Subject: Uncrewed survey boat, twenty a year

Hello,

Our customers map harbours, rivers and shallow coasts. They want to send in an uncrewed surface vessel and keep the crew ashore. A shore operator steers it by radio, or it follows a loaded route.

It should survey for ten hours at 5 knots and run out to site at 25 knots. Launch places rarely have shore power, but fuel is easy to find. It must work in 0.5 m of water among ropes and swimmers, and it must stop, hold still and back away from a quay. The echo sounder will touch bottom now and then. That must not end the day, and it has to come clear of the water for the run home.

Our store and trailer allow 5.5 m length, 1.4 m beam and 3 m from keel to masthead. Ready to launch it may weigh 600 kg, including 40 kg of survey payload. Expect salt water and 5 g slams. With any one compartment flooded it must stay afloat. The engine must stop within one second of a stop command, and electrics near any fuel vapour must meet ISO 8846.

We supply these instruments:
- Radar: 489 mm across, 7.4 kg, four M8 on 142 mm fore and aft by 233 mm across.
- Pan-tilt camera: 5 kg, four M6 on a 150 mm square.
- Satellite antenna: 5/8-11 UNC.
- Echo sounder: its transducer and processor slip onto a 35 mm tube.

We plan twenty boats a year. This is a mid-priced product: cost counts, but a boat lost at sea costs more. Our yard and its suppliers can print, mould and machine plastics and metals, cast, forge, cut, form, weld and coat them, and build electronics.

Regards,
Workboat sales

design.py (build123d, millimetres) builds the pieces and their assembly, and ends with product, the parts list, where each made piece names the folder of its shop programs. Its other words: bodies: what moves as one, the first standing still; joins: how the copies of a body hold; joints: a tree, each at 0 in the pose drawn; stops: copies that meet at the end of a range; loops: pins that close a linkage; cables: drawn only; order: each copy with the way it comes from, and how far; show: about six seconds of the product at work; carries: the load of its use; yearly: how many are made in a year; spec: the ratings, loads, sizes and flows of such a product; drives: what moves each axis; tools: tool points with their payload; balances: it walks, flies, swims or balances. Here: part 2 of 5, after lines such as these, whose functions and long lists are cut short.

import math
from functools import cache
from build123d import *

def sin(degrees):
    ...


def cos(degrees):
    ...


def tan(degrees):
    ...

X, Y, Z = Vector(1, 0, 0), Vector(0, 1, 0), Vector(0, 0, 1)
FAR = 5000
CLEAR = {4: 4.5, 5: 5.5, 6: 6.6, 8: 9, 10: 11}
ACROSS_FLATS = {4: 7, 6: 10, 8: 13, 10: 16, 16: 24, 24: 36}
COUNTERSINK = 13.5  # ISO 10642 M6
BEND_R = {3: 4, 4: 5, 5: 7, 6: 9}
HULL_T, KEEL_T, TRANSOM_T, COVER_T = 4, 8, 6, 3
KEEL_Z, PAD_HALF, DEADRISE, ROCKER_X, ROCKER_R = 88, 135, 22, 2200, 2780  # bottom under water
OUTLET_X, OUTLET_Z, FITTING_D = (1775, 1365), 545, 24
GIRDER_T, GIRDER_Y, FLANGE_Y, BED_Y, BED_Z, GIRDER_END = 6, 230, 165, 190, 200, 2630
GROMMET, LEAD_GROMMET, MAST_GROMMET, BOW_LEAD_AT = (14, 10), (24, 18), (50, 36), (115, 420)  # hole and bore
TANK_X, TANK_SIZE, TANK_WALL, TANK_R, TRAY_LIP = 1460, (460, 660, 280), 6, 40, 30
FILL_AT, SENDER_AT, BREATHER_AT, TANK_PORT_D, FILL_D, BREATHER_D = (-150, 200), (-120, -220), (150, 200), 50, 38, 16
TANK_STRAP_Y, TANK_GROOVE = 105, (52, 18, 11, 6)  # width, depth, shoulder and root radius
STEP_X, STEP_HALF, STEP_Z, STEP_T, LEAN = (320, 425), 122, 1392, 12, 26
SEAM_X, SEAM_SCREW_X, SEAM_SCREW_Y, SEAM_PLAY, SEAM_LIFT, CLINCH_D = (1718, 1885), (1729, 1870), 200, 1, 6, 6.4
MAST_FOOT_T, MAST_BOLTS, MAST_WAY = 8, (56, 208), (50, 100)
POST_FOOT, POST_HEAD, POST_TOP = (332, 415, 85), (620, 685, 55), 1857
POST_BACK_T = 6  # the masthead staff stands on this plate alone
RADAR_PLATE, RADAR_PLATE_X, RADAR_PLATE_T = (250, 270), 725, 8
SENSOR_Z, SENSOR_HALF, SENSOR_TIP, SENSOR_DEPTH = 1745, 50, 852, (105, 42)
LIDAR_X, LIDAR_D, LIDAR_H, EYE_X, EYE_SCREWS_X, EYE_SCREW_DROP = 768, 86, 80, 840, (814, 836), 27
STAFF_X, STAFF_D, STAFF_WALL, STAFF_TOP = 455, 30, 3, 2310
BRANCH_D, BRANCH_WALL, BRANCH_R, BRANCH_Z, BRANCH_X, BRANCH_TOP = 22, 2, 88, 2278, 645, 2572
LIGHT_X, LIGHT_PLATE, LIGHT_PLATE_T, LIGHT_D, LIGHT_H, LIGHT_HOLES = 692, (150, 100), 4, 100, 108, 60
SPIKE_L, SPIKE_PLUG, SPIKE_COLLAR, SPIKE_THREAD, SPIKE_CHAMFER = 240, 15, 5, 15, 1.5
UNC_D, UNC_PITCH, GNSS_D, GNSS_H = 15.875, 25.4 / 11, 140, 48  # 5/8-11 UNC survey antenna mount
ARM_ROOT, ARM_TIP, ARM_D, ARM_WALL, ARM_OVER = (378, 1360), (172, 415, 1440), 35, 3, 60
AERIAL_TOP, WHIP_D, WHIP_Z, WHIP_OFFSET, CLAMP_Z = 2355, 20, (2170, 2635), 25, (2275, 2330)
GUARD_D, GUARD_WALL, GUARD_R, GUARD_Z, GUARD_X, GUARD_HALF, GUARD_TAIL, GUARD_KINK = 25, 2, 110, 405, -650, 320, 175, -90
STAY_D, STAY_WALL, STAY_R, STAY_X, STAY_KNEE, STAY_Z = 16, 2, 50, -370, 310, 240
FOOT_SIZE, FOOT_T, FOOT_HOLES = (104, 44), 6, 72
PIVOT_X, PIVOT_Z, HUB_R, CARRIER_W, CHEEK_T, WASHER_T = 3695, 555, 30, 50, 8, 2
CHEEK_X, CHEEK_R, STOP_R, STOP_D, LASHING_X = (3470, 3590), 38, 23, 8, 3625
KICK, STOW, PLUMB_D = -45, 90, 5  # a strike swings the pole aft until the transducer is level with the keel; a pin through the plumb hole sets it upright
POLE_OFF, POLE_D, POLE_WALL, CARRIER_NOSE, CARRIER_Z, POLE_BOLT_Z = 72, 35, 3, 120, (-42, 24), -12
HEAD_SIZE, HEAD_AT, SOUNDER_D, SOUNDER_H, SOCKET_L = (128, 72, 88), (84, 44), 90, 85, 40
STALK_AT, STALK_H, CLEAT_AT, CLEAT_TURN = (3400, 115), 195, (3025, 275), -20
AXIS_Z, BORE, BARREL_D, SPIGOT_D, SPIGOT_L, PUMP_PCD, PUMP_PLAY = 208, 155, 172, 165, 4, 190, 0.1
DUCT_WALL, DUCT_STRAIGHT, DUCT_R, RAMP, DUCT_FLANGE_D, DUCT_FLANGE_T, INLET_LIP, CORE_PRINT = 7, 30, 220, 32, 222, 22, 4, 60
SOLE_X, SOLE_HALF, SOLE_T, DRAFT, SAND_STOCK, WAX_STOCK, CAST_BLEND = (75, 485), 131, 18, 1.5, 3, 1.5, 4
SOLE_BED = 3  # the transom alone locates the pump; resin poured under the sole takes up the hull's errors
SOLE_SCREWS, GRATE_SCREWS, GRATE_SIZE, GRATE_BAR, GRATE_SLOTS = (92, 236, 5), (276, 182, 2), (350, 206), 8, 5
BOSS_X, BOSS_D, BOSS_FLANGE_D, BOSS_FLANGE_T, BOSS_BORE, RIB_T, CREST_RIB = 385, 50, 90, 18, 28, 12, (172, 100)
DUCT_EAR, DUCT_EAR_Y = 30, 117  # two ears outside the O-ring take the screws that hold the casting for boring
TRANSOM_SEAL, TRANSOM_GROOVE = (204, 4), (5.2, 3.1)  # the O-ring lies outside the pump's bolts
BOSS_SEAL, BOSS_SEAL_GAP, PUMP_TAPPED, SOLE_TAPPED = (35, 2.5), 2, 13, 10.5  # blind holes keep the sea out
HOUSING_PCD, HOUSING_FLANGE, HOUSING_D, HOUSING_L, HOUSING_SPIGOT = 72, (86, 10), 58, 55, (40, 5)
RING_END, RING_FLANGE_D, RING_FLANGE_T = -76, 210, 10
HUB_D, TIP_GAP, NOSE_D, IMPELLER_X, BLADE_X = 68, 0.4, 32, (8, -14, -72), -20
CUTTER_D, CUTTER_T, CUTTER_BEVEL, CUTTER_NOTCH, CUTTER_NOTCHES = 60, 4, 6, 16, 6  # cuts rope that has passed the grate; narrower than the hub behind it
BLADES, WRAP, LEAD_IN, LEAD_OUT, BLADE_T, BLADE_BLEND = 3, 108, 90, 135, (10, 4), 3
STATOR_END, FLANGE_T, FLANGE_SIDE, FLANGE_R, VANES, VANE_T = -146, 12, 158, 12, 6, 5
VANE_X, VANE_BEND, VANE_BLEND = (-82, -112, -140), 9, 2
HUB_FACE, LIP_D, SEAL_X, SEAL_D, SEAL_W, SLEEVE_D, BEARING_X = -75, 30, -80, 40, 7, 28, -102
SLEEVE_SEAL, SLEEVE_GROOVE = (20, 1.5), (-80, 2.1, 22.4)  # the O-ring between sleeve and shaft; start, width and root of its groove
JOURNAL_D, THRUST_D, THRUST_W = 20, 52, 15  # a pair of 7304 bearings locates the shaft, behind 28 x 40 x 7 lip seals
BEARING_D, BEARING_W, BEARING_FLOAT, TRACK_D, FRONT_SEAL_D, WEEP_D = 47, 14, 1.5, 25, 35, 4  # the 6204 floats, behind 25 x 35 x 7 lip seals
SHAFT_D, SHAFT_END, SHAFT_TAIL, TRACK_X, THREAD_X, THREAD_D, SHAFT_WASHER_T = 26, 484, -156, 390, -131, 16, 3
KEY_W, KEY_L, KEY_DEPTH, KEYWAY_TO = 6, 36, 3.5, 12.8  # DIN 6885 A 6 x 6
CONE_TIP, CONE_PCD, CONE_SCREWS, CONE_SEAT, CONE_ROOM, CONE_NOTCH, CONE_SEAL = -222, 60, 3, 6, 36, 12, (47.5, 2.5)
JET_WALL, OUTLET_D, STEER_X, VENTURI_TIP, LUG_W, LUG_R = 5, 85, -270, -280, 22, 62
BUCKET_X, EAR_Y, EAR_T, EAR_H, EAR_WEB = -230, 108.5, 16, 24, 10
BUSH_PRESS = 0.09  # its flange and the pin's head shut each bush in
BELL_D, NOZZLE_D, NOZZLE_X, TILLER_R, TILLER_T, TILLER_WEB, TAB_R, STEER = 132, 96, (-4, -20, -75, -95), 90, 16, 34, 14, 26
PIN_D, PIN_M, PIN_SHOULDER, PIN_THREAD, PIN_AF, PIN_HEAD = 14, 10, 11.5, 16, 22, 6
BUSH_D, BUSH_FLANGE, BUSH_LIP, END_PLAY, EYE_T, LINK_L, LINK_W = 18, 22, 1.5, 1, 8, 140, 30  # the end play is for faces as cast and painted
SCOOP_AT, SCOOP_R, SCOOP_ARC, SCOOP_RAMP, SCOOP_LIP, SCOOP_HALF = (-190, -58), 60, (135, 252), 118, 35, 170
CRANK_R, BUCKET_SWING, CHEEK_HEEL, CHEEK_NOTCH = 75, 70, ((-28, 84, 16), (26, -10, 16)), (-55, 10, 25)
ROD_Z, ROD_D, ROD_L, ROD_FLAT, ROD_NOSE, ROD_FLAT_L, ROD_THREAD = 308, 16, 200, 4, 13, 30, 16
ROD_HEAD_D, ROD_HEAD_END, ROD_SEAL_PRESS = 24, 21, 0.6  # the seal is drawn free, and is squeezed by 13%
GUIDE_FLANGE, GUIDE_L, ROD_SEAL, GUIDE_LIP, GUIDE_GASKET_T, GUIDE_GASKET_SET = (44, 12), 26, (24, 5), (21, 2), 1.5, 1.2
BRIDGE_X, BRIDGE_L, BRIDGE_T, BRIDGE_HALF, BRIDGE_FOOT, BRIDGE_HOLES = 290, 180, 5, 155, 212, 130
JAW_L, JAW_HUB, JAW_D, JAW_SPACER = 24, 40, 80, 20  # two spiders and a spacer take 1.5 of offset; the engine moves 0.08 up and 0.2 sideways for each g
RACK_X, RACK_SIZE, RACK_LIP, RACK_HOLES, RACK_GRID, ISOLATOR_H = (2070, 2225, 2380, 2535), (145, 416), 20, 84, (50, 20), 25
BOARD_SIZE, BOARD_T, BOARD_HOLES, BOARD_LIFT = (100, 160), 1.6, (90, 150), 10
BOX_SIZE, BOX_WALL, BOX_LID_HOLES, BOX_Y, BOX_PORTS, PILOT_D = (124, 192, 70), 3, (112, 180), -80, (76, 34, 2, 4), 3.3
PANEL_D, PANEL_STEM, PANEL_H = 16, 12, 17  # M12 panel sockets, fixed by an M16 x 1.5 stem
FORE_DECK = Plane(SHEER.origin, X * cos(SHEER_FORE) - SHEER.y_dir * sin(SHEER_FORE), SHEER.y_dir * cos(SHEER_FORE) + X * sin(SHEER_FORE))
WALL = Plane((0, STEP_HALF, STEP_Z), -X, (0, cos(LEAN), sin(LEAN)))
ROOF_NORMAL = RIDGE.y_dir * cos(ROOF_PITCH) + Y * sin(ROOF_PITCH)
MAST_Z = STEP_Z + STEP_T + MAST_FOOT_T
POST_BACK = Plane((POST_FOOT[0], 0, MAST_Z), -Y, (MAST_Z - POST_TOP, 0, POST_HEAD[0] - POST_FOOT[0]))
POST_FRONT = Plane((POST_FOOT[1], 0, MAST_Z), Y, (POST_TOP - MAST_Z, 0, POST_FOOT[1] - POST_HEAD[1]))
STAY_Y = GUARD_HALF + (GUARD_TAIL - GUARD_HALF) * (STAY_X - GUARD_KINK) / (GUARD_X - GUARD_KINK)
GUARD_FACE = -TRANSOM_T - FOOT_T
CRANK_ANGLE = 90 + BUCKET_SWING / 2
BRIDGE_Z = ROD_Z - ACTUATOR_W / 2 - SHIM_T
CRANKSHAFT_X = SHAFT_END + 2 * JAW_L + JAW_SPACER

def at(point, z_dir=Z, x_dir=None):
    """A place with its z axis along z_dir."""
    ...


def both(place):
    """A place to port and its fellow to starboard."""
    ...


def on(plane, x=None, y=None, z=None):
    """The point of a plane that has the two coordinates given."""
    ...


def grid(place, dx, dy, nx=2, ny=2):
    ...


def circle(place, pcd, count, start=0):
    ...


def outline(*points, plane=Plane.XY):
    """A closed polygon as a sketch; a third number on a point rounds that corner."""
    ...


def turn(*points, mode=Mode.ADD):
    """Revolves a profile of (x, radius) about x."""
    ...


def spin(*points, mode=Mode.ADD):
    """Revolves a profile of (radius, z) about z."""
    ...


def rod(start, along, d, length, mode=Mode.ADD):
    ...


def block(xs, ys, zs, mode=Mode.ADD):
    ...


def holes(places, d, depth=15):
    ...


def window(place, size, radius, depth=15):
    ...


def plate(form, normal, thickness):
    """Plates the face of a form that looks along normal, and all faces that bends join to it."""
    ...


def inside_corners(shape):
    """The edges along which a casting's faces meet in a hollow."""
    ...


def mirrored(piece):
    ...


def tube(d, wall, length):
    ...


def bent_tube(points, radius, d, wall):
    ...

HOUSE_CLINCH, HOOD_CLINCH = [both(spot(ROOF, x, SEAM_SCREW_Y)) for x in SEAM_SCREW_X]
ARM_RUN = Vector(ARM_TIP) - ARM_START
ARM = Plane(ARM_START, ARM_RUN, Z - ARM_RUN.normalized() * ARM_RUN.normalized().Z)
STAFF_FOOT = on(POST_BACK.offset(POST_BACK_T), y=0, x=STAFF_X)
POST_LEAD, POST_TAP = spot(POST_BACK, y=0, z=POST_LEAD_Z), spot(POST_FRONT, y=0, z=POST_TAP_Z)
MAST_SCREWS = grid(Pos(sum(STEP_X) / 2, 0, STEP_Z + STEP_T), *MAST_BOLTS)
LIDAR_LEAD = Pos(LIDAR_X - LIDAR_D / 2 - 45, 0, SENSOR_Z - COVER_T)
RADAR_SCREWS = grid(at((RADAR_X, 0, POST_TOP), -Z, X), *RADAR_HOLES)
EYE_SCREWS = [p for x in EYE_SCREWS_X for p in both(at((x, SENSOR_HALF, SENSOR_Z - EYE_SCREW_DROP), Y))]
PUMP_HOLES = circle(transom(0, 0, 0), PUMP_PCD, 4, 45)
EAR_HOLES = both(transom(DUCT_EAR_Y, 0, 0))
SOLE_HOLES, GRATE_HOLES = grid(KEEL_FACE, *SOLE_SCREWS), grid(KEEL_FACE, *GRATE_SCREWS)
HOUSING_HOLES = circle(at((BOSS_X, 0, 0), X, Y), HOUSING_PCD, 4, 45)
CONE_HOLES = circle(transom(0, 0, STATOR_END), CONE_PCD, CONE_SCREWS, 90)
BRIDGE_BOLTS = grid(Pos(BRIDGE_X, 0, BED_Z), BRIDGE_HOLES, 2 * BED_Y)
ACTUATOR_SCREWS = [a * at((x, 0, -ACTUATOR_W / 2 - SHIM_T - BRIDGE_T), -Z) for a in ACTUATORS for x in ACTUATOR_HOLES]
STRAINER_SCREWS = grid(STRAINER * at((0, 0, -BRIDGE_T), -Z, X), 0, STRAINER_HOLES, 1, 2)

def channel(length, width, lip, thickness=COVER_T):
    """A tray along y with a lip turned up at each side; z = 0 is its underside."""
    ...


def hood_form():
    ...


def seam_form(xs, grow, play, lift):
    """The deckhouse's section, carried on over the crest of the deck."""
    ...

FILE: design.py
def make_seam_cover():
    """Laps deckhouse and hood, over the rim screws between them; spray drains from under its flanks."""
    with BuildPart() as form:
        add(seam_form(SEAM_X, COVER_T, SEAM_PLAY, SEAM_LIFT))
        flanks = form.faces().filter_by(lambda f: abs(abs(f.normal_at().Y) - WALL.z_dir.Y) < 1e-6)
        fillet([f.edges().sort_by(Axis.Z)[-1] for f in flanks], BEND_R[COVER_T])
    with BuildPart() as part:
        plate(form.part, ROOF_NORMAL, COVER_T)
        holes(HOUSE_CLINCH + HOOD_CLINCH, CLEAR[6])
    return part.part


def make_hood_nose():
    with BuildPart() as part:
        plate(hood_form(), X, COVER_T)
    return part.part


# ---------------------------------------------------------------- Mast, antennas and guard


def make_mast_foot():
    with BuildPart() as part:
        middle = Pos(sum(STEP_X) / 2, 0, STEP_Z + STEP_T)
        with BuildSketch(middle):
            RectangleRounded(STEP_X[1] - STEP_X[0], 2 * STEP_HALF, 6)
        extrude(amount=MAST_FOOT_T)
        window(middle, MAST_WAY, 15)
        holes(MAST_SCREWS, CLEAR[8])
    return part.part


def post_form(top_ease):
    """The leaning, tapered post; its ends are eased so that square-cut edges stand on the plates."""
    h0, h1, top = POST_FOOT[2], POST_HEAD[2], POST_TOP - top_ease
    with BuildPart() as part:
        corners = on(POST_BACK, y=0, z=MAST_Z), on(POST_FRONT, y=0, z=MAST_Z - COVER_T * POST_FRONT.z_dir.Z), on(POST_FRONT, y=0, z=top), on(POST_BACK, y=0, z=top)
        extrude(outline(*[(p.X, p.Z) for p in corners], plane=Plane.XZ), 200, both=True)
        extrude(outline((-h0, MAST_Z), (h0, MAST_Z), (h1, POST_TOP), (-h1, POST_TOP), plane=Plane.YZ), 1000, mode=Mode.INTERSECT)
        front = max(part.faces(), key=lambda f: f.normal_at().dot(POST_FRONT.z_dir))
        fillet(front.edges().sort_by(SortBy.LENGTH)[-2:], BEND_R[COVER_T])
    return part.part


def make_post_front():
    with BuildPart() as part:
        plate(post_form(COVER_T * (POST_FOOT[2] - POST_HEAD[2]) / (POST_TOP - MAST_Z)), POST_FRONT.z_dir, COVER_T)
        holes([POST_TAP], LEAD_GROMMET[0])
    return part.part


def make_post_back():
    with BuildPart() as part:
        plate(post_form(POST_BACK_T * POST_BACK.z_dir.Z), POST_BACK.z_dir, POST_BACK_T)
        holes([POST_LEAD], MAST_GROMMET[0])
    return part.part


def make_radar_plate():
    with BuildPart() as part:
        with BuildSketch(Pos(RADAR_PLATE_X, 0, POST_TOP)):
            RectangleRounded(*RADAR_PLATE, 20)
        extrude(amount=RADAR_PLATE_T)
        holes(RADAR_SCREWS, CLEAR[8])
    return part.part


def make_sensor_shelf():
    face, r = POST_FRONT.offset(COVER_T), BEND_R[COVER_T] + COVER_T
    top, root = on(face, y=0, z=SENSOR_Z), on(face, y=0, z=SENSOR_Z - SENSOR_DEPTH[0])
    with BuildPart() as form:
        extrude(outline((-SENSOR_HALF, 0), (SENSOR_HALF, 0), (SENSOR_HALF, SENSOR_Z, r), (-SENSOR_HALF, SENSOR_Z, r), plane=Plane.YZ), SENSOR_TIP)
        rise = (top - root).normalized() * 10
        side = (root.X, root.Z), (SENSOR_TIP + 1, SENSOR_Z - SENSOR_DEPTH[1]), (SENSOR_TIP + 1, top.Z + rise.Z), (top.X + rise.X, top.Z + rise.Z)
        extrude(outline(*side, plane=Plane.XZ), 100, both=True, mode=Mode.INTERSECT)
    with BuildPart() as part:
        plate(form.part, Z, -COVER_T)
        holes([Pos(LIDAR_X, 0, SENSOR_Z)], CLEAR[6])
        holes([LIDAR_LEAD], GROMMET[0])
        holes(EYE_SCREWS, CLEAR[5], 4)
    return part.part


SOCKET_D, STAY_SOCKET_D, AERIAL_L = BRANCH_D + 0.2, STAY_D + 0.25, AERIAL_TOP - ARM_TIP[2] - 5
BRANCH_SOCKET = at((0, 0, BRANCH_Z - STAFF_FOOT.Z), X)
ARM_CUT, ARM_SOCKET = ARM.to_local_coords(ARM.origin + WALL.z_dir), at((ARM_RUN.length, 0, 0), ARM.to_local_coords(ARM.origin + Z))
BRANCH_PATH = [(STAFF_X + 5, 0, BRANCH_Z), (BRANCH_X, 0, BRANCH_Z), (BRANCH_X, 0, BRANCH_TOP)]
GUARD_PATH = [(GUARD_FACE, GUARD_HALF, 0), (GUARD_KINK, GUARD_HALF, 0), (GUARD_X, GUARD_TAIL, 0)]
GUARD_PATH += [(x, -y, z) for x, y, z in GUARD_PATH[::-1]]
STAY_PATH = [(STAY_X, 0, GUARD_Z - 7), (STAY_X, 0, STAY_KNEE), (GUARD_KINK, 0, STAY_Z), (GUARD_FACE, 0, STAY_Z)]
LIGHT_SCREWS = grid(at((LIGHT_X, 0, BRANCH_TOP), -Z, X), 0, LIGHT_HOLES, 1, 2)
SPIKE_PROFILE = [
    (0, -SPIKE_PLUG), (STAFF_D / 2 - STAFF_WALL - 1.1, -SPIKE_PLUG), (STAFF_D / 2 - STAFF_WALL - 0.1, 1 - SPIKE_PLUG), (STAFF_D / 2 - STAFF_WALL - 0.1, 0),
    (STAFF_D / 2, 0), (STAFF_D / 2, SPIKE_COLLAR), (0, SPIKE_COLLAR),
]


def make_masthead_staff():
    """Stands on the post's back; z = 0 is where its axis meets that plate."""
    with BuildPart() as part:
        add(Pos(0, 0, -50) * tube(STAFF_D, STAFF_WALL, STAFF_TOP - STAFF_FOOT.Z + 50))
        split(bisect_by=Plane((0, 0, 0), z_dir=POST_BACK.z_dir), keep=Keep.TOP)
        rod(BRANCH_SOCKET.position, X, SOCKET_D, STAFF_D, Mode.SUBTRACT)
    return part.part


def make_masthead_branch():
    return bent_tube(BRANCH_PATH, BRANCH_R, BRANCH_D, BRANCH_WALL)


def make_light_plate():
    with BuildPart() as part:
        with BuildSketch(Pos(LIGHT_X - 5, 0, BRANCH_TOP)):
            RectangleRounded(*LIGHT_PLATE, 20)
        extrude(amount=LIGHT_PLATE_T)
        holes(LIGHT_SCREWS, CLEAR[5])
        holes([Pos(LIGHT_X, 0, BRANCH_TOP)], 12)
    return part.part


def make_staff_plug():
    with BuildPart() as part:
        spin(*SPIKE_PROFILE)
        holes([Location()], UNC_D, 30)
    return part.part


def make_antenna_spike():
    """Threaded 5/8-11 UNC at both ends."""
    with BuildPart() as part:
        rod((0, 0, -SPIKE_PLUG), Z, UNC_D, SPIKE_PLUG + SPIKE_L + SPIKE_THREAD)
        chamfer(part.edges().filter_by(GeomType.CIRCLE), SPIKE_CHAMFER)
    return part.part


@cache
def make_port_arm():
    """Drawn along x from where it meets the deckhouse."""
    with BuildPart() as part:
        add(at((-50, 0, 0), X) * tube(ARM_D, ARM_WALL, ARM_RUN.length + ARM_OVER + 50))
        split(bisect_by=Plane((0, 0, 0), z_dir=ARM_CUT), keep=Keep.TOP)
        rod(ARM_SOCKET.position, Plane(ARM_SOCKET).z_dir, SOCKET_D, ARM_D, Mode.SUBTRACT)
    return part.part


def make_starboard_arm():
    return mirrored(make_port_arm())


def make_aerial_staff():
    return tube(BRANCH_D, BRANCH_WALL, AERIAL_L)


def make_guard_hoop():
    with BuildPart() as part:
        add(bent_tube(GUARD_PATH, GUARD_R, GUARD_D, GUARD_WALL))
        for side in (1, -1):
            rod((STAY_X, side * STAY_Y, 0), -Z, STAY_SOCKET_D, GUARD_D, Mode.SUBTRACT)
    return part.part


def make_guard_stay():
    return bent_tube(STAY_PATH, STAY_R, STAY_D, STAY_WALL)


def make_guard_foot():
    with BuildPart() as part:
        with BuildSketch():
            SlotOverall(*FOOT_SIZE)
        extrude(amount=FOOT_T)
        holes(grid(Location(), FOOT_HOLES, 0, 2, 1), CLEAR[8])
        holes([Location()], 8)
    return part.part


# ---------------------------------------------------------------- Bow unit

CHEEK_Y = CARRIER_W / 2 + WASHER_T
CARRIER_OUTLINE = [(CARRIER_NOSE - 20, CARRIER_Z[1]), (CARRIER_NOSE, CARRIER_Z[1] - 20), (CARRIER_NOSE - 20, CARRIER_Z[0]), (POLE_OFF - 28, CARRIER_Z[0])]
POLE_TOP = PIVOT_Z + HEAD_AT[1] + SOCKET_L
POLE_FOOT, POLE_SEAT, PIVOT_BORE, STOP_SEAT = SOUNDER_H - SOCKET_L, POLE_D + 0.3, 10.1, STOP_D - 0.04
POLE_HOLES_Z = (POLE_FOOT + SOCKET_L / 2, PIVOT_Z + POLE_BOLT_Z, POLE_TOP - SOCKET_L / 2)


def make_bow_cheek():
    """Drawn about the pivot. The ends of the curved slot stop the pole kicked up and stowed; upright, friction alone holds it."""
    deck = FORE_DECK.offset(HULL_T)
    aft, fore = [on(deck, x, CHEEK_Y) - Vector(PIVOT_X, 0, PIVOT_Z) for x in CHEEK_X]
    with BuildPart() as part:
        with BuildSketch(Plane.XZ):
            Polygon((aft.X, aft.Z), (fore.X, fore.Z), (0, fore.Z), (0, 12), (aft.X + 40, 18), (aft.X, aft.Z + 18), align=None)
            Circle(CHEEK_R)
            Circle(PIVOT_BORE / 2, mode=Mode.SUBTRACT)
            SlotArc(Edge.make_circle(STOP_R, start_angle=180 + KICK, end_angle=180 + STOW), STOP_D + 0.8, mode=Mode.SUBTRACT)
            with Locations((LASHING_X - PIVOT_X, 0)):
                Circle(7, mode=Mode.SUBTRACT)
            with Locations((STOP_R, 0)):
                Circle(PLUMB_D / 2, mode=Mode.SUBTRACT)
        extrude(amount=CHEEK_T, dir=Y)
    return part.part


def hub_tangent(point, way):
    """Where a line from a point touches the carrier's hub."""
    angle = math.atan2(point[1], point[0]) + way * math.acos(HUB_R / math.hypot(*point))
    return HUB_R * math.cos(angle), HUB_R * math.sin(angle)


def make_pole_carrier():
    above, below = hub_tangent(CARRIER_OUTLINE[0], 1), hub_tangent(CARRIER_OUTLINE[-1], -1)
    with BuildPart() as part:
        with BuildSketch(Plane.XZ):
            with BuildLine():
                Polyline(above, *CARRIER_OUTLINE, below)
                ThreePointArc(below, (-HUB_R, 0), above)
            make_face()
        extrude(amount=CARRIER_W / 2, both=True)
        holes([Pos(POLE_OFF, 0, 0)], POLE_SEAT, 60)
        holes([at((0, 0, 0), Y)], PIVOT_BORE, CARRIER_W)
        holes([at((-STOP_R, 0, 0), Y)], STOP_SEAT, CARRIER_W)
        holes([at((STOP_R, 0, 0), Y)], PLUMB_D, CARRIER_W)
        holes([at((POLE_OFF, 0, POLE_BOLT_Z), Y)], CLEAR[6], CARRIER_W)
    return part.part


def make_friction_disc():
    """Bonded to the carrier. Squeezed by the lever, the pair holds some 80 N m; drawn squeezed"""
    with BuildPart() as part:
        rod((0, 0, 0), Z, 2 * HUB_R, WASHER_T)
        holes([Location()], CLEAR[10])
        holes([Pos(-STOP_R, 0, 0)], STOP_D + 0.2)
        holes([Pos(STOP_R, 0, 0)], PLUMB_D + 1)
    return part.part


def make_pole():
    with BuildPart() as part:
        add(Pos(0, 0, POLE_FOOT) * tube(POLE_D, POLE_WALL, POLE_TOP - POLE_FOOT))
        holes([at((0, 0, z), Y) for z in POLE_HOLES_Z], CLEAR[6], POLE_D)
    return part.part


def make_cable_stalk():
    with BuildPart() as part:
        add(Pos(0, 0, -20) * tube(BRANCH_D, BRANCH_WALL, STALK_H + 20))
        split(bisect_by=Plane((0, 0, 0), z_dir=FORE_DECK.z_dir), keep=Keep.TOP)
    return part.part


# ---------------------------------------------------------------- Waterjet, drawn about the pump's axis

SOLE_Z = KEEL_Z + SOLE_BED - AXIS_Z
RING_OUTSIDE = [
    (SPIGOT_L, SPIGOT_D / 2 - 1.1), (SPIGOT_L - 1, SPIGOT_D / 2 - 0.1), (-TRANSOM_T, SPIGOT_D / 2 - 0.1), (-TRANSOM_T, RING_FLANGE_D / 2),
    (-TRANSOM_T - RING_FLANGE_T, RING_FLANGE_D / 2), (-TRANSOM_T - RING_FLANGE_T, BARREL_D / 2), (RING_END, BARREL_D / 2),
]
RING_BORE = [(RING_END, SPIGOT_D / 2 + 0.5), (RING_END + 0.5, SPIGOT_D / 2), (RING_END + SPIGOT_L + 0.5, SPIGOT_D / 2), (RING_END + SPIGOT_L + 0.5, BORE / 2), (SPIGOT_L, BORE / 2)]
HUB_BORE = [
    (STATOR_END, THRUST_D / 2 + 0.5), (STATOR_END + 0.5, THRUST_D / 2), (BEARING_X, THRUST_D / 2), (BEARING_X, SEAL_D / 2 + 0.5), (BEARING_X + 1, SEAL_D / 2),
    (SEAL_X, SEAL_D / 2), (SEAL_X, LIP_D / 2), (HUB_FACE + 5, LIP_D / 2),
]
RECESS = [(STATOR_END, SPIGOT_D / 2 + 0.5), (STATOR_END + 0.5, SPIGOT_D / 2), (STATOR_END + SPIGOT_L + 0.5, SPIGOT_D / 2), (STATOR_END + SPIGOT_L + 0.5, BORE / 2 - 1)]
STATOR_SPIGOT = [(RING_END + SPIGOT_L, SPIGOT_D / 2 - 0.55), (RING_END + SPIGOT_L - 0.5, (SPIGOT_D - PUMP_PLAY) / 2), (RING_END, (SPIGOT_D - PUMP_PLAY) / 2), (RING_END, BARREL_D / 2 + 1)]
CONE_FACE = BEARING_X - 2 * THRUST_W
CONE_OUTSIDE = [(CONE_FACE, THRUST_D / 2 - 1), (CONE_FACE - 1, THRUST_D / 2 - 0.05), (STATOR_END, THRUST_D / 2 - 0.05), (STATOR_END, HUB_D / 2), (STATOR_END - CONE_SEAT, HUB_D / 2), (CONE_TIP, 5)]
CONE_GROOVE, CONE_FLOOR = (CONE_FACE - 5, 3.4, THRUST_D - 4), SHAFT_TAIL - 5  # start, width and root of the O-ring's groove
SHAFT_AFT = [(SHAFT_TAIL, THREAD_D / 2 - 1.5), (SHAFT_TAIL + 1.5, THREAD_D / 2), (THREAD_X, THREAD_D / 2), (THREAD_X, JOURNAL_D / 2 - 0.5), (THREAD_X + 1, JOURNAL_D / 2), (IMPELLER_X[0] + CUTTER_T, JOURNAL_D / 2), (IMPELLER_X[0] + CUTTER_T, SHAFT_D / 2)]
SHAFT_RELIEF = (THREAD_X - 3, 3, 13)
KEYS_X = (sum(IMPELLER_X[1:]) / 2, SHAFT_END - JAW_HUB / 2, CRANKSHAFT_X + JAW_HUB / 2)
HOUSING_END = BOSS_X + HOUSING_L
FRONT_SEAL_X = BOSS_X + 12
FRONT_BEARING_X = FRONT_SEAL_X + 2 * SEAL_W + 2 * WEEP_D
FRONT_SEAT_X = FRONT_BEARING_X - BEARING_FLOAT
WEEP = at((FRONT_SEAT_X - WEEP_D, 0, -HOUSING_D / 2), -Z)  # what passes the seals drains to the bilge aft of the bearing
SHAFT_FORE = [
    (SHAFT_END, JOURNAL_D / 2 - 0.7), (SHAFT_END - 2, JOURNAL_D / 2), (FRONT_BEARING_X, JOURNAL_D / 2), (FRONT_BEARING_X, TRACK_D / 2 - 0.5),
    (FRONT_BEARING_X - 2, TRACK_D / 2), (TRACK_X, TRACK_D / 2), (TRACK_X, SHAFT_D / 2),
]
HOUSING_OUTSIDE = [
    (BOSS_X - HOUSING_SPIGOT[1], HOUSING_SPIGOT[0] / 2 - 0.6), (BOSS_X - HOUSING_SPIGOT[1] + 0.5, HOUSING_SPIGOT[0] / 2 - 0.1), (BOSS_X, HOUSING_SPIGOT[0] / 2 - 0.1), (BOSS_X, HOUSING_FLANGE[0] / 2),
    (BOSS_X + HOUSING_FLANGE[1], HOUSING_FLANGE[0] / 2), (BOSS_X + HOUSING_FLANGE[1], HOUSING_D / 2), (HOUSING_END - 1, HOUSING_D / 2), (HOUSING_END, HOUSING_D / 2 - 1),
]
HOUSING_BORE = [
    (HOUSING_END, BEARING_D / 2 + 1), (HOUSING_END - 1, BEARING_D / 2), (FRONT_SEAT_X, BEARING_D / 2), (FRONT_SEAT_X, FRONT_SEAL_D / 2 + 0.5), (FRONT_SEAT_X - 1, FRONT_SEAL_D / 2),
    (FRONT_SEAL_X, FRONT_SEAL_D / 2), (FRONT_SEAL_X, BOSS_BORE / 2), (BOSS_X - HOUSING_SPIGOT[1], BOSS_BORE / 2),
]
CLIP_GROOVE = (FRONT_BEARING_X + BEARING_W + BEARING_FLOAT, 1.85, 49.5)  # DIN 472 47 x 1.75
PIN_RELIEF, ROD_RELIEF, GUIDE_RELIEF = (-3, 3, 7.9), (ROD_L, 3, 7.9), (-3, 3, 21.8)
ROD_TIP, GUIDE_BORE_D = [(-ROD_NOSE, ROD_HEAD_D / 2 - 1), (1 - ROD_NOSE, ROD_HEAD_D / 2)], ROD_D + 0.2
ROD_TAIL = [(ROD_L + ROD_THREAD, 3.8), (ROD_L + ROD_THREAD - 1.2, 5), (ROD_L, 5), (ROD_L, ROD_D / 2 - 0.6), (ROD_L - 2, ROD_D / 2), (ROD_HEAD_END + 4, ROD_D / 2), (ROD_HEAD_END, ROD_HEAD_D / 2)]
BUSH_PROFILE = [(0, BUSH_FLANGE / 2), (BUSH_LIP, BUSH_FLANGE / 2), (BUSH_LIP, (BUSH_D + BUSH_PRESS) / 2), (BUSH_LIP + EYE_T - 0.5, (BUSH_D + BUSH_PRESS) / 2), (BUSH_LIP + EYE_T, BUSH_D / 2 - 0.3)]
PIN_PROFILE = [(-PIN_THREAD, PIN_M / 2 - 1.2), (1.2 - PIN_THREAD, PIN_M / 2), (0, PIN_M / 2), (0, PIN_D / 2 - 0.3), (0.3, PIN_D / 2), (PIN_SHOULDER, PIN_D / 2)]
GUIDE_OUTSIDE = [(-GUIDE_L, FITTING_D / 2 - 1.2), (1.2 - GUIDE_L, FITTING_D / 2), (0, FITTING_D / 2), (0, GUIDE_FLANGE[0] / 2), (GUIDE_FLANGE[1] - 1, GUIDE_FLANGE[0] / 2), (GUIDE_FLANGE[1], GUIDE_FLANGE[0] / 2 - 1)]
GUIDE_SEAT = GUIDE_FLANGE[1] - GUIDE_LIP[1] - ROD_SEAL[1]
GUIDE_BORE = [(GUIDE_FLANGE[1], GUIDE_LIP[0] / 2), (GUIDE_SEAT, GUIDE_LIP[0] / 2), (GUIDE_SEAT, GUIDE_BORE_D / 2), (-GUIDE_L, GUIDE_BORE_D / 2)]
IMPELLER_BORE, SPIGOT_SEAT, CONE_TAPPED = JOURNAL_D + 0.02, SPIGOT_D + 0.1, 12
TAP_X, TAP_D, TAP_STEM, TAP_HEX = -114, 16, 8, 7  # cooling water take-off, M16 x 1.5
TAP_AT = at((TAP_X, 0, BARREL_D / 2), Z)


def groove(start, width, root, outer=60):
    turn((start, root / 2), (start + width, root / 2), (start + width, outer), (start, outer), mode=Mode.SUBTRACT)


def hollow(profile):
    """Bores out all that lies inside a profile of (x, radius)."""
    turn((profile[0][0], 0), *profile, (profile[-1][0], 0), mode=Mode.SUBTRACT)


def waterway(d, start, run):
    """The intake's line: straight from the transom, then down a ramp through the keel."""
    with BuildPart() as part:
        knee = DUCT_STRAIGHT + DUCT_R * tan(RAMP / 2)
        with BuildLine() as path:
            FilletPolyline((start, 0, 0), (knee, 0, 0), (knee + run * cos(RAMP), 0, -run * sin(RAMP)), radius=DUCT_R)
        with BuildSketch(Plane.YZ.offset(start)):
            Circle(d / 2)
        sweep(path=path.wire())
    return part.part


def duct_core():
    """The waterway with its two prints; the mouth is cut square so that the inlet lip is blunt."""
    with BuildPart() as part:
        add(waterway(BORE, -CORE_PRINT, 440))
        extrude(section(part.part, Plane.XY.offset(SOLE_Z + INLET_LIP), mode=Mode.PRIVATE), 30, dir=-Z)
    return part.part


def drafted(xs, zs, half):
    """A slab that is xs by zs at y = half and grows toward the parting plane y = 0."""
    grow = half * tan(DRAFT)
    with BuildPart() as part:
        extrude(outline((xs[0] - grow, 0), (xs[0], -half), (xs[1], -half), (xs[1] + grow, 0), (xs[1], half), (xs[0], half)), 500, both=True)
        extrude(outline((0, zs[0] - grow), (half, zs[0]), (half, zs[1]), (0, zs[1] + grow), (-half, zs[1]), (-half, zs[0]), plane=Plane.YZ), 1000, both=True, mode=Mode.INTERSECT)
    return part.part


@cache
def duct_pattern():
    """The outside of the intake as cast, with stock on the sole, the outlet flange and the shaft boss."""
    def flange(d, xs, ear=0):
        with BuildPart() as disc:
            rod((xs[0] - 10, 0, 0), X, d, 60)
            y, z, tip = d / 2 * cos(ear), d / 2 * sin(ear), d / 2 / cos(ear)
            if ear:
                extrude(outline((y, -z), (tip, 0, 12), (y, z), (-y, z), (-tip, 0, 12), (-y, -z), plane=Plane.YZ.offset(xs[0] - 10)), 60)
            add(drafted(xs, (-d, d), tip + 1), mode=Mode.INTERSECT)
        return disc.part

    with BuildPart() as part:
        add(waterway(BORE + 2 * DUCT_WALL, DUCT_FLANGE_T / 2, 520))
        split(bisect_by=Plane.XY.offset(SOLE_Z + SOLE_T / 2), keep=Keep.TOP)
        add(flange(DUCT_FLANGE_D, (1 - SAND_STOCK, DUCT_FLANGE_T - 2), DUCT_EAR))
        fillet(inside_corners(part.part.solid()), CAST_BLEND)
        rod((BOSS_X / 2 - 30, 0, 0), X, BOSS_D, BOSS_X / 2 + 25)
        add(flange(BOSS_FLANGE_D, (BOSS_X - BOSS_FLANGE_T, BOSS_X + SAND_STOCK - 1)))
        add(drafted(SOLE_X, (SOLE_Z - SAND_STOCK + 1, SOLE_Z + SOLE_T - 2), SOLE_HALF))
        rib_end = BOSS_X - BOSS_FLANGE_T / 2
        rib = outline((DUCT_FLANGE_T / 2, 0), (DUCT_FLANGE_T / 2, CREST_RIB[1]), (*CREST_RIB, 25), (CREST_RIB[0] + 25, BOSS_D + 5, 25), (rib_end, BOSS_D / 2 + 10), (rib_end, SOLE_Z + SOLE_T / 2), (BOSS_X / 2, SOLE_Z + SOLE_T / 2), plane=Plane.XZ)
        extrude(rib, RIB_T / 2, both=True)
        fillet(inside_corners(part.part.solid()), CAST_BLEND)
    return part.part


def make_intake_duct():
    with BuildPart() as part:
        add(duct_pattern())
        add(duct_core(), mode=Mode.SUBTRACT)
        split(bisect_by=Plane.XY.offset(SOLE_Z), keep=Keep.TOP)
        split(bisect_by=Plane.YZ, keep=Keep.TOP)
        rod((BOSS_X, 0, 0), X, BOSS_FLANGE_D + 10, 10, Mode.SUBTRACT)
        rod((0, 0, 0), X, SPIGOT_SEAT, SPIGOT_L + 0.5, Mode.SUBTRACT)
        groove(0, TRANSOM_GROOVE[1], sum(TRANSOM_SEAL) - TRANSOM_GROOVE[0], (sum(TRANSOM_SEAL) + TRANSOM_GROOVE[0]) / 2)
        rod((BOSS_X, 0, 0), -X, HOUSING_SPIGOT[0], HOUSING_SPIGOT[1] + BOSS_SEAL_GAP, Mode.SUBTRACT)
        rod((BOSS_X, 0, 0), -X, BOSS_BORE, BOSS_X / 2, Mode.SUBTRACT)
        holes(PUMP_HOLES, 8, PUMP_TAPPED)
        holes(EAR_HOLES, CLEAR[6], DUCT_FLANGE_T + 2)
        holes(HOUSING_HOLES, 6, BOSS_FLANGE_T + 3)
        holes([Pos(0, 0, -AXIS_Z) * p for p in SOLE_HOLES + GRATE_HOLES], 6, KEEL_T + SOLE_BED + SOLE_TAPPED)
    return part.part


def make_intake_bed():
    with BuildPart() as part:
        block(SOLE_X, (-SOLE_HALF, SOLE_HALF), (SOLE_Z - SOLE_BED, SOLE_Z))
        add(duct_core(), mode=Mode.SUBTRACT)
        holes([Pos(0, 0, -AXIS_Z) * p for p in SOLE_HOLES + GRATE_HOLES], CLEAR[6])
    return part.part

def make_grate():
    """Lies flush in the keel; z = 0 is its underside."""
    with BuildPart() as part:
        with BuildSketch():
            RectangleRounded(*GRATE_SIZE, 12)
            pitch = BORE / GRATE_SLOTS + 1
            for k in range(GRATE_SLOTS):
                y = (k - GRATE_SLOTS // 2) * pitch
                with Locations((0, y)):
                    SlotOverall(round(math.sqrt(BORE**2 - 4 * y**2) / sin(RAMP), -1) - 10, pitch - GRATE_BAR, mode=Mode.SUBTRACT)
        extrude(amount=KEEL_T)
        with Locations(*grid(at((0, 0, 0), -Z, X), *GRATE_SCREWS)):
            CounterSinkHole(CLEAR[6] / 2, COUNTERSINK / 2, KEEL_T, 90)
    return part.part


def make_wear_ring():
    with BuildPart() as part:
        turn(*RING_OUTSIDE, *RING_BORE)
        holes(PUMP_HOLES, CLEAR[8], 30)
    return part.part


def blade_middle(angle):
    """How far aft a blade has wound at that angle; its lead grows toward the trailing edge."""
    return BLADE_X - (LEAD_IN * angle + (LEAD_OUT - LEAD_IN) * angle**2 / (2 * WRAP)) / 360


def wound(section):
    """Lofts section(angle), an outline of (x, radius), through one blade's wrap."""
    return Solid.make_loft([outline(*section(a)).wire().rotate(Axis.X, a) for a in [WRAP * k / 12 for k in range(13)]])


def blade_section(angle):
    x, fullness = blade_middle(angle), 0.5 + 0.5 * sin(180 * angle / WRAP)
    (root, tip), inner = [t * fullness / 2 for t in BLADE_T], HUB_D / 2 - 0.3
    flank = [(root + BLADE_BLEND + 0.3, inner - 4), (root + BLADE_BLEND + 0.3, inner), (root, inner, BLADE_BLEND), (tip, BORE / 2 + WAX_STOCK)]
    return [(x + p[0], *p[1:]) for p in flank] + [(x - p[0], *p[1:]) for p in flank[::-1]]


@cache
def impeller_casting():
    nose, shoulder, heel = IMPELLER_X
    with BuildPart() as part:
        turn((nose + WAX_STOCK, 0), (nose + WAX_STOCK, NOSE_D / 2), (nose, NOSE_D / 2), (shoulder, HUB_D / 2), (heel - WAX_STOCK, HUB_D / 2), (heel - WAX_STOCK, 0))
        for k in range(BLADES):
            add(wound(blade_section).rotate(Axis.X, k * 360 / BLADES))
    return part.part


def make_impeller():
    """Balanced to G6.3 by dressing the backs of its blades; the dressing is not drawn"""
    nose, _, heel = IMPELLER_X
    with BuildPart() as part:
        add(impeller_casting())
        rod((heel, 0, 0), X, BORE - 2 * TIP_GAP, nose - heel, Mode.INTERSECT)
        hollow([(heel, IMPELLER_BORE / 2), (nose, IMPELLER_BORE / 2)])
        block((heel, nose), (0, KEYWAY_TO), (-KEY_W / 2, KEY_W / 2), Mode.SUBTRACT)
    return part.part


def make_rope_cutter():
    """Welded to the shaft's shoulder before both are finish-turned; rim and notches are ground sharp."""
    aft, fore = IMPELLER_X[0], IMPELLER_X[0] + CUTTER_T
    with BuildPart() as part:
        turn((aft, IMPELLER_BORE / 2), (aft, CUTTER_D / 2), (fore, CUTTER_D / 2 - CUTTER_BEVEL), (fore, IMPELLER_BORE / 2))
        holes(circle(at((fore, 0, 0), X, Y), CUTTER_D, CUTTER_NOTCHES), CUTTER_NOTCH)
    return part.part


def bolt_flange(x0, x1):
    """The squared flange that stator and venturi share."""
    with BuildSketch(Plane.YZ.offset(min(x0, x1))) as sketch:
        RectangleRounded(FLANGE_SIDE, FLANGE_SIDE, FLANGE_R)
        Circle(BARREL_D / 2 + 1)
        Circle(BORE / 2 + 1, mode=Mode.SUBTRACT)
    extrude(sketch.sketch, abs(x1 - x0), dir=X)


def vane():
    """A guide vane along y, its leading edge bent into the impeller's swirl."""
    (lead, knee, tail), half = VANE_X, VANE_T / 2
    with BuildPart() as part:
        with BuildSketch(Plane.XZ.offset(-HUB_D / 2 + 4)) as sketch:
            with BuildLine():
                Polyline((knee, half), (tail + 10, half), (tail, 1), (tail, -1), (tail + 10, -half), (knee, -half))
                TangentArc((knee, half), (lead, VANE_BEND + 1), tangent=(1, 0))
                TangentArc((knee, -half), (lead, VANE_BEND - 1), tangent=(1, 0))
                Line((lead, VANE_BEND + 1), (lead, VANE_BEND - 1))
            make_face()
            corners = sketch.vertices().group_by(Axis.X)
            fillet(corners[0] + corners[-1], 0.8)
            fillet(corners[1], 20)
        extrude(amount=(BORE - HUB_D) / 2 + 6, dir=Y)
    return part.part


@cache
def stator_casting():
    front, back = RING_END + SPIGOT_L + WAX_STOCK, STATOR_END - WAX_STOCK
    with BuildPart() as part:
        turn((front, BORE / 2), (front, BARREL_D / 2), (back, BARREL_D / 2), (back, BORE / 2))
        bolt_flange(back, STATOR_END + FLANGE_T)
        fillet(inside_corners(part.part.solid()), 0.8)
        core = [(back, THRUST_D / 2), (BEARING_X - WAX_STOCK, THRUST_D / 2), (BEARING_X - WAX_STOCK, SEAL_D / 2), (SEAL_X - WAX_STOCK, SEAL_D / 2), (SEAL_X - WAX_STOCK, LIP_D / 2), (HUB_FACE, LIP_D / 2)]
        turn(*[(x, r - WAX_STOCK) for x, r in core], (HUB_FACE, HUB_D / 2), (back, HUB_D / 2))
        add([vane().rotate(Axis.X, k * 360 / VANES) for k in range(VANES)])
        fillet(part.edges(Select.NEW), VANE_BLEND)
    return part.part


def make_stator():
    with BuildPart() as part:
        add(stator_casting())
        split(bisect_by=Plane.YZ.offset(STATOR_END), keep=Keep.TOP)
        split(bisect_by=Plane.YZ.offset(RING_END + SPIGOT_L), keep=Keep.BOTTOM)
        hollow(HUB_BORE)
        turn(*RECESS, (STATOR_END, BORE / 2 - 1), mode=Mode.SUBTRACT)
        turn(*STATOR_SPIGOT, (RING_END + SPIGOT_L, BARREL_D / 2 + 1), mode=Mode.SUBTRACT)
        holes([Pos(STATOR_END, 0, 0) * p for p in PUMP_HOLES], CLEAR[8])
        holes(CONE_HOLES, 4, CONE_TAPPED)
        holes([TAP_AT], TAP_D, 12)
    return part.part


def make_tail_cone():
    with BuildPart() as part:
        turn((CONE_FACE, 0), *CONE_OUTSIDE, (CONE_TIP, 0))
        hollow([(CONE_FACE, CONE_ROOM / 2), (CONE_FLOOR, CONE_ROOM / 2)])
        groove(CONE_GROOVE[0] - CONE_GROOVE[1], *CONE_GROOVE[1:])
        holes(CONE_HOLES, CLEAR[4], CONE_SEAT + 1)
        for place in CONE_HOLES:
            rod((place * Pos(0, 0, CONE_SEAT)).position, -X, CONE_NOTCH, 40, Mode.SUBTRACT)
    return part.part


def keyseat(x):
    with BuildSketch(Pos(x, 0, JOURNAL_D / 2 - KEY_DEPTH)) as sketch:
        SlotOverall(KEY_L, KEY_W)
    extrude(sketch.sketch, KEY_W, mode=Mode.SUBTRACT)


def make_drive_shaft():
    with BuildPart() as part:
        turn((SHAFT_TAIL, 0), *SHAFT_AFT, *SHAFT_FORE[::-1], (SHAFT_END, 0))
        groove(*SHAFT_RELIEF)
        for x in KEYS_X[:2]:
            keyseat(x)
    return part.part


SLEEVE_BORE, BUSH_BORE = JOURNAL_D + 0.04, PIN_D + 0.2
SLEEVE_PROFILE = [(BEARING_X, SLEEVE_D / 2), (IMPELLER_X[2] - 1.5, SLEEVE_D / 2), (IMPELLER_X[2], SLEEVE_D / 2 - 0.6)]


def make_seal_sleeve():
    with BuildPart() as part:
        turn((BEARING_X, SLEEVE_BORE / 2), *SLEEVE_PROFILE, (IMPELLER_X[2], SLEEVE_BORE / 2))
        rod((SLEEVE_GROOVE[0], 0, 0), X, SLEEVE_GROOVE[2], SLEEVE_GROOVE[1], Mode.SUBTRACT)
    return part.part


def make_bearing_housing():
    with BuildPart() as part:
        turn(*HOUSING_OUTSIDE, *HOUSING_BORE)
        rod((CLIP_GROOVE[0], 0, 0), X, CLIP_GROOVE[2], CLIP_GROOVE[1], Mode.SUBTRACT)
        holes(HOUSING_HOLES, CLEAR[6], HOUSING_FLANGE[1] + 1)
        holes([WEEP], WEEP_D)
    return part.part


VENTURI_BORE = [(STATOR_END + SPIGOT_L + WAX_STOCK, BORE / 2), (STATOR_END - FLANGE_T, BORE / 2), (STEER_X + 8, OUTLET_D / 2), (VENTURI_TIP, OUTLET_D / 2)]
NOZZLE_BORE = list(zip(NOZZLE_X, (BELL_D / 2, BELL_D / 2, NOZZLE_D / 2, NOZZLE_D / 2)))
STEER_SEATS = [at((STEER_X, 0, s * LUG_R), Z * s) for s in (1, -1)]
BUCKET_SEATS = both(at((BUCKET_X, EAR_Y, 0), Y))
TILLER_SEAT = Pos(0, -TILLER_R, ROD_Z + ROD_FLAT - AXIS_Z)


@cache
def venturi_casting():
    face = STATOR_END + WAX_STOCK
    with BuildPart() as part:
        turn((VENTURI_BORE[0][0], 0), (VENTURI_BORE[0][0], SPIGOT_D / 2 + WAX_STOCK), (STATOR_END - 2, SPIGOT_D / 2 + WAX_STOCK), *[(x, r + JET_WALL) for x, r in VENTURI_BORE[1:]], (VENTURI_TIP, 0))
        bolt_flange(face, STATOR_END - FLANGE_T)
        block((VENTURI_TIP, STEER_X + 80), (-LUG_W / 2, LUG_W / 2), (-LUG_R, LUG_R))
        block((BUCKET_X + 16, face), (-EAR_Y + 1, EAR_Y - 1), (-EAR_WEB / 2, EAR_WEB / 2))
        for side in (1, -1):
            ear = outline((face, -EAR_H / 2), (face, EAR_H / 2), (BUCKET_X - EAR_H / 2, EAR_H / 2, EAR_H / 2 - 1), (BUCKET_X - EAR_H / 2, -EAR_H / 2, EAR_H / 2 - 1), plane=Plane.XZ.offset(side * EAR_Y))
            extrude(ear, EAR_T, dir=Y * side)
        hollow(VENTURI_BORE)
        fillet(inside_corners(part.part.solid()), 1.5)
    return part.part


def make_venturi():
    with BuildPart() as part:
        add(venturi_casting())
        turn((STATOR_END + SPIGOT_L, 0), (STATOR_END + SPIGOT_L, (SPIGOT_D - PUMP_PLAY) / 2), (STATOR_END, (SPIGOT_D - PUMP_PLAY) / 2), (STATOR_END, 130), (0, 130), (0, 0), mode=Mode.SUBTRACT)
        holes([Pos(STATOR_END, 0, 0) * p for p in PUMP_HOLES], CLEAR[8])
        holes(STEER_SEATS, PIN_M, LUG_R - OUTLET_D / 2 + 3)
        holes(BUCKET_SEATS, PIN_M, EAR_T + 1)
    return part.part


@cache
def nozzle_casting():
    """Drawn about the steering pivot."""
    top = TILLER_SEAT.position.Z
    with BuildPart() as part:
        turn((NOZZLE_X[0], 0), *[(x, r + JET_WALL) for x, r in NOZZLE_BORE], (NOZZLE_X[-1], 0))
        extrude(outline((-30, 35), (-37, 29), (-TILLER_R + 5, top - TILLER_T + 2), (-TILLER_R + 10, top - 4), plane=Plane.YZ.offset(NOZZLE_X[0])), TILLER_WEB, dir=-X)
        hollow(NOZZLE_BORE)
        tab = lambda length, plane, *heel: outline((-length, -TAB_R, *heel), (TAB_R, -TAB_R, TAB_R - 1), (TAB_R, TAB_R, TAB_R - 1), (-length, TAB_R), plane=plane)
        extrude(tab(TILLER_WEB - NOZZLE_X[0], Plane(TILLER_SEAT), TAB_R / 2), TILLER_T, dir=-Z)
        for side in (1, -1):
            extrude(tab(30, Plane.XY.offset(side * (LUG_R + END_PLAY + BUSH_LIP))), EYE_T, dir=Z * side)
        fillet(inside_corners(part.part.solid()), 0.6)
    return part.part


def make_steering_nozzle():
    with BuildPart() as part:
        add(nozzle_casting())
        holes([Location()], BUSH_D, BELL_D)
        holes([TILLER_SEAT], PIN_M, TILLER_T + 1)
    return part.part


def scoop_point(angle, run):
    """A point on the scoop's inside, a run along its tangent at that angle."""
    return SCOOP_AT[0] + SCOOP_R * cos(angle) - run * sin(angle), SCOOP_AT[1] + SCOOP_R * sin(angle) + run * cos(angle)


def make_bucket_scoop():
    """Drawn lowered, about the bucket's pivot: the jet meets its ramp at 45 degrees and is turned down and forward.
    Its sides are open, so that the jet keeps the sideways run that the nozzle gives it and steers the boat astern."""
    with BuildPart() as part:
        with BuildSketch(Plane.XZ):
            with BuildLine():
                inner, outer = [CenterArc(SCOOP_AT, radius, SCOOP_ARC[0], SCOOP_ARC[1] - SCOOP_ARC[0]) for radius in (SCOOP_R, SCOOP_R + HULL_T)]
                for end, run in ((0, -SCOOP_RAMP), (1, SCOOP_LIP)):
                    lip = (inner % end) * run
                    Polyline(inner @ end, inner @ end + lip, outer @ end + lip, outer @ end)
            make_face()
        extrude(amount=SCOOP_HALF, both=True)
    return part.part


CRANK_HOLE = at((CRANK_R * cos(CRANK_ANGLE), EYE_T, CRANK_R * sin(CRANK_ANGLE)), Y)


def make_bucket_cheek():
    """A fork that holds the scoop by its two lips only."""
    first, last = SCOOP_ARC
    upper, lower = [scoop_point(first, run - SCOOP_RAMP) for run in (SCOOP_LIP, 0)], [scoop_point(last, run) for run in (SCOOP_LIP, 0)]
    with BuildPart() as part:
        extrude(outline(*upper, *CHEEK_HEEL, *lower, CHEEK_NOTCH, plane=Plane.XZ), EYE_T, dir=Y)
        holes([at((0, 0, 0), Y)], BUSH_D)
        holes([CRANK_HOLE], PIN_M)
    return part.part


def make_link():
    with BuildPart() as part:
        with BuildSketch():
            SlotCenterToCenter(LINK_L, LINK_W)
        extrude(amount=EYE_T)
        holes(grid(Location(), LINK_L, 0, 2, 1), BUSH_D)
    return part.part


def make_pivot_bush():
    with BuildPart() as part:
        turn((0, BUSH_BORE / 2), *BUSH_PROFILE, (BUSH_LIP + EYE_T, BUSH_BORE / 2))
    return part.part


def make_pivot_pin():
    """A shoulder pin from hexagon bar, M10; x = 0 is the shoulder's seat."""
    with BuildPart() as part:
        turn((-PIN_THREAD, 0), *PIN_PROFILE, (PIN_SHOULDER, 0))
        groove(*PIN_RELIEF)
        with BuildSketch(Plane.YZ.offset(PIN_SHOULDER)):
            RegularPolygon(PIN_AF / 2, 6, major_radius=False)
        extrude(amount=PIN_HEAD)
    return part.part


def make_push_rod():
    """x = 0 is the link's pin; the M10 end screws into the actuator."""
    with BuildPart() as part:
        turn((-ROD_NOSE, 0), *ROD_TIP, *ROD_TAIL[::-1], (ROD_L + ROD_THREAD, 0))
        groove(*ROD_RELIEF)
        block((-ROD_NOSE, ROD_FLAT_L - ROD_NOSE), (-ROD_D, ROD_D), (ROD_FLAT, ROD_D), Mode.SUBTRACT)
        holes([Location()], PIN_M)
    return part.part


def make_rod_guide():
    """x = 0 lies on its gasket; the M24 x 1.5 stem takes a nut inside, and a lip keeps the seal in."""
    with BuildPart() as part:
        turn(*GUIDE_OUTSIDE, *GUIDE_BORE)
        groove(*GUIDE_RELIEF)
        rod((GUIDE_SEAT, 0, 0), X, *ROD_SEAL, Mode.SUBTRACT)
    return part.part


def make_actuator_bridge():
    inner, outer, knee = BEND_R[BRIDGE_T], BEND_R[BRIDGE_T] + BRIDGE_T, BED_Z + BRIDGE_T
    half = [(BRIDGE_HALF, BRIDGE_Z, outer), (BRIDGE_HALF, knee, inner), (BRIDGE_FOOT, knee), (BRIDGE_FOOT, BED_Z - 20)]
    with BuildPart() as form:
        extrude(outline(*half, *[(-p[0], *p[1:]) for p in half[::-1]], plane=Plane.YZ.offset(BRIDGE_X)), BRIDGE_L / 2, both=True)
    with BuildPart() as part:
        plate(form.part, Z, -BRIDGE_T)
        holes(BRIDGE_BOLTS, CLEAR[8])
        holes(ACTUATOR_SCREWS + STRAINER_SCREWS, CLEAR[6])
    return part.part


# ---------------------------------------------------------------- Tank, racks and control box


def tank_body(inset=0):
    """Two grooves stiffen the walls and seat the straps."""
    with BuildPart() as part:
        with Locations((0, 0, TANK_SIZE[2] / 2)):
            Box(*[s - 2 * inset for s in TANK_SIZE])
        fillet(part.edges(), TANK_R - inset)
        width, depth = TANK_GROOVE[0] + 2 * inset, TANK_GROOVE[1] + inset
        for side in (1, -1):
            with BuildPart(mode=Mode.SUBTRACT):
                middle = Plane((0, side * TANK_STRAP_Y, TANK_SIZE[2] / 2), X, -Y)
                with BuildSketch(middle):
                    Rectangle(FAR, FAR)
                    RectangleRounded(TANK_SIZE[0] - 2 * depth, TANK_SIZE[2] - 2 * depth, TANK_R - depth, mode=Mode.SUBTRACT)
                extrude(amount=width / 2, both=True)
        flanks = [f for f in part.faces().filter_by(Axis.Y) if f.inner_wires()]
        fillet([e for f in flanks for e in f.outer_wire().edges()], TANK_GROOVE[2] - inset)
        fillet([e for f in part.faces().filter_by(Axis.Y) for w in f.inner_wires() for e in w.edges()], TANK_GROOVE[3] + inset)
    return part.part


TANK_PORTS = [Pos(*p, TANK_SIZE[2]) for p in (FILL_AT, SENDER_AT, BREATHER_AT)]


def make_fuel_tank():
    with BuildPart() as part:
        add(tank_body())
        add(tank_body(TANK_WALL), mode=Mode.SUBTRACT)
        holes(TANK_PORTS, TANK_PORT_D)
    return part.part


def make_rack():
    """A tray with its lips down and a grid of fixing holes; z = 0 is its top."""
    with BuildPart() as part:
        add(channel(*RACK_SIZE, RACK_LIP).rotate(Axis.Y, 180))
        holes(grid(Location(), RACK_HOLES, 2 * BED_Y), CLEAR[6])
        holes(grid(Location(), *RACK_GRID, 2, 15), CLEAR[5])
    return part.part


BOX_FIXINGS = grid(Location(), RACK_GRID[0], 0, 2, 1)
BOARD_SCREWS = grid(Pos(0, 0, BOARD_LIFT + BOARD_T), *BOARD_HOLES)
LID_SCREWS = grid(Pos(0, 0, BOX_SIZE[2] + BOX_WALL), *BOX_LID_HOLES)
LID_PORTS = grid(Pos(0, 0, BOX_SIZE[2]), *BOX_PORTS)


def make_control_box():
    with BuildPart() as part:
        with BuildSketch():
            RectangleRounded(*BOX_SIZE[:2], 6)
        extrude(amount=BOX_SIZE[2])
        with BuildSketch(Plane.XY.offset(BOX_WALL)):
            RectangleRounded(BOX_SIZE[0] - 2 * BOX_WALL, BOX_SIZE[1] - 2 * BOX_WALL, 6 - BOX_WALL)
        extrude(amount=BOX_SIZE[2], mode=Mode.SUBTRACT)
        for places, d, height in ((BOARD_SCREWS, 7, BOARD_LIFT), (LID_SCREWS, 10, BOX_SIZE[2]), (BOX_FIXINGS, 11, BOARD_LIFT - 1.5)):
            for place in places:
                rod((place.position.X, place.position.Y, 0), Z, d, height)
        holes(BOARD_SCREWS + LID_SCREWS, 2.3, 10)
        holes(BOX_FIXINGS, PILOT_D, BOARD_LIFT)
    return part.part


def make_control_lid():
    with BuildPart() as part:
        with BuildSketch(Plane.XY.offset(BOX_SIZE[2])):
            RectangleRounded(*BOX_SIZE[:2], 6)
        extrude(amount=BOX_WALL)
        with Locations(*grid(Pos(0, 0, BOX_SIZE[2]), BOX_SIZE[0] / 3, 0, 2, 1)):
            Box(BOX_WALL, BOX_SIZE[1] - 3 * BOX_WALL, 8, align=(Align.CENTER, Align.CENTER, Align.MAX))
        holes(LID_SCREWS, 3.4)
        holes(LID_PORTS, PANEL_D + 0.4)
    return part.part


def make_control_board():
    with BuildPart() as part:
        Box(*BOARD_SIZE, BOARD_T, align=(Align.CENTER, Align.CENTER, Align.MIN))
        holes(grid(Location(), *BOARD_HOLES), 3.2)
    return part.part


# ---------------------------------------------------------------- Bought parts, drawn to their sizes


def hexagon(z, across_flats, height, mode=Mode.ADD):
    with BuildSketch(Plane.XY.offset(z)) as sketch:
        RegularPolygon(across_flats / 2, 6, major_radius=False)
    extrude(sketch.sketch, height, mode=mode)


def rounded_block(xs, ys, zs, radius):
    with BuildPart() as part:
        block(xs, ys, zs)
        fillet(part.edges(), radius)
    add(part.part)


def ring(bore, outside, width):
    return tube(outside, (outside - bore) / 2, width)


def cap_screw(d, length):
    with BuildPart() as part:
        rod((0, 0, -length), Z, d, length)
        rod((0, 0, 0), Z, {4: 7, 5: 8.5, 6: 10, 8: 13, 10: 16}[d], d)
        hexagon(0.45 * d, 0.75 * d, d, Mode.SUBTRACT)
    return part.part


def button_screw(length, d=6):
    with BuildPart() as part:
        r, height = {4: 3.8, 5: 4.75, 6: 5.25}[d], 0.55 * d
        spin((0, -length), (d / 2, -length), (d / 2, 0), (r, 0), (r, 0.15 * height), (0.84 * r, 0.58 * height), (0.4 * r, height), (0, height))
        hexagon(0.4 * height, 0.57 * d, height, Mode.SUBTRACT)
    return part.part


def countersunk_screw(length):
    with BuildPart() as part:
        spin((0, -length), (3, -length), (3, -3.72), (6.72, 0), (0, 0))
        hexagon(-2.6, 4, 3, Mode.SUBTRACT)
    return part.part


def hexagon_bolt(d, length):
    with BuildPart() as part:
        rod((0, 0, -length), Z, d, length)
        hexagon(0, ACROSS_FLATS[d], 0.64 * d)
    return part.part


def tapping_screw(d, length):
    with BuildPart() as part:
        spin((0, -length), (0.1 * d, -length), (d / 2, 0.8 * d - length), (d / 2, 0), (0.95 * d, 0), (0.95 * d, 0.48 * d), (0.62 * d, 0.83 * d), (0, 0.83 * d))
    return part.part


def plain_pin(d, length, start=0):
    with BuildPart() as part:
        rod((0, 0, start), Z, d, length)
    return part.part


def nut(d, height, collar=0):
    with BuildPart() as part:
        hexagon(0, ACROSS_FLATS[d], height)
        if collar:
            rod((0, 0, height), Z, 0.9 * ACROSS_FLATS[d], collar)
        holes([Location()], d, 30)
    return part.part


def make_clinch_nut():
    with BuildPart() as part:
        spin((2.5, -0.9), (CLINCH_D / 2, -0.9), (CLINCH_D / 2, 0), (4.35, 0), (4.35, 2), (2.5, 2))
    return part.part


def o_ring(bore, cord):
    with BuildPart() as part:
        Torus((bore + cord) / 2, cord / 2)
    return part.part


def lip_seal(bore, outside, width):
    with BuildPart() as part:
        a, b = bore / 2, outside / 2
        spin((a, 0), (b, 0), (b, width), (b - 1.2, width), (b - 1.2, 2), (a + 1.5, 2), (a + 1.5, width - 1), (a, width - 1))
    return part.part
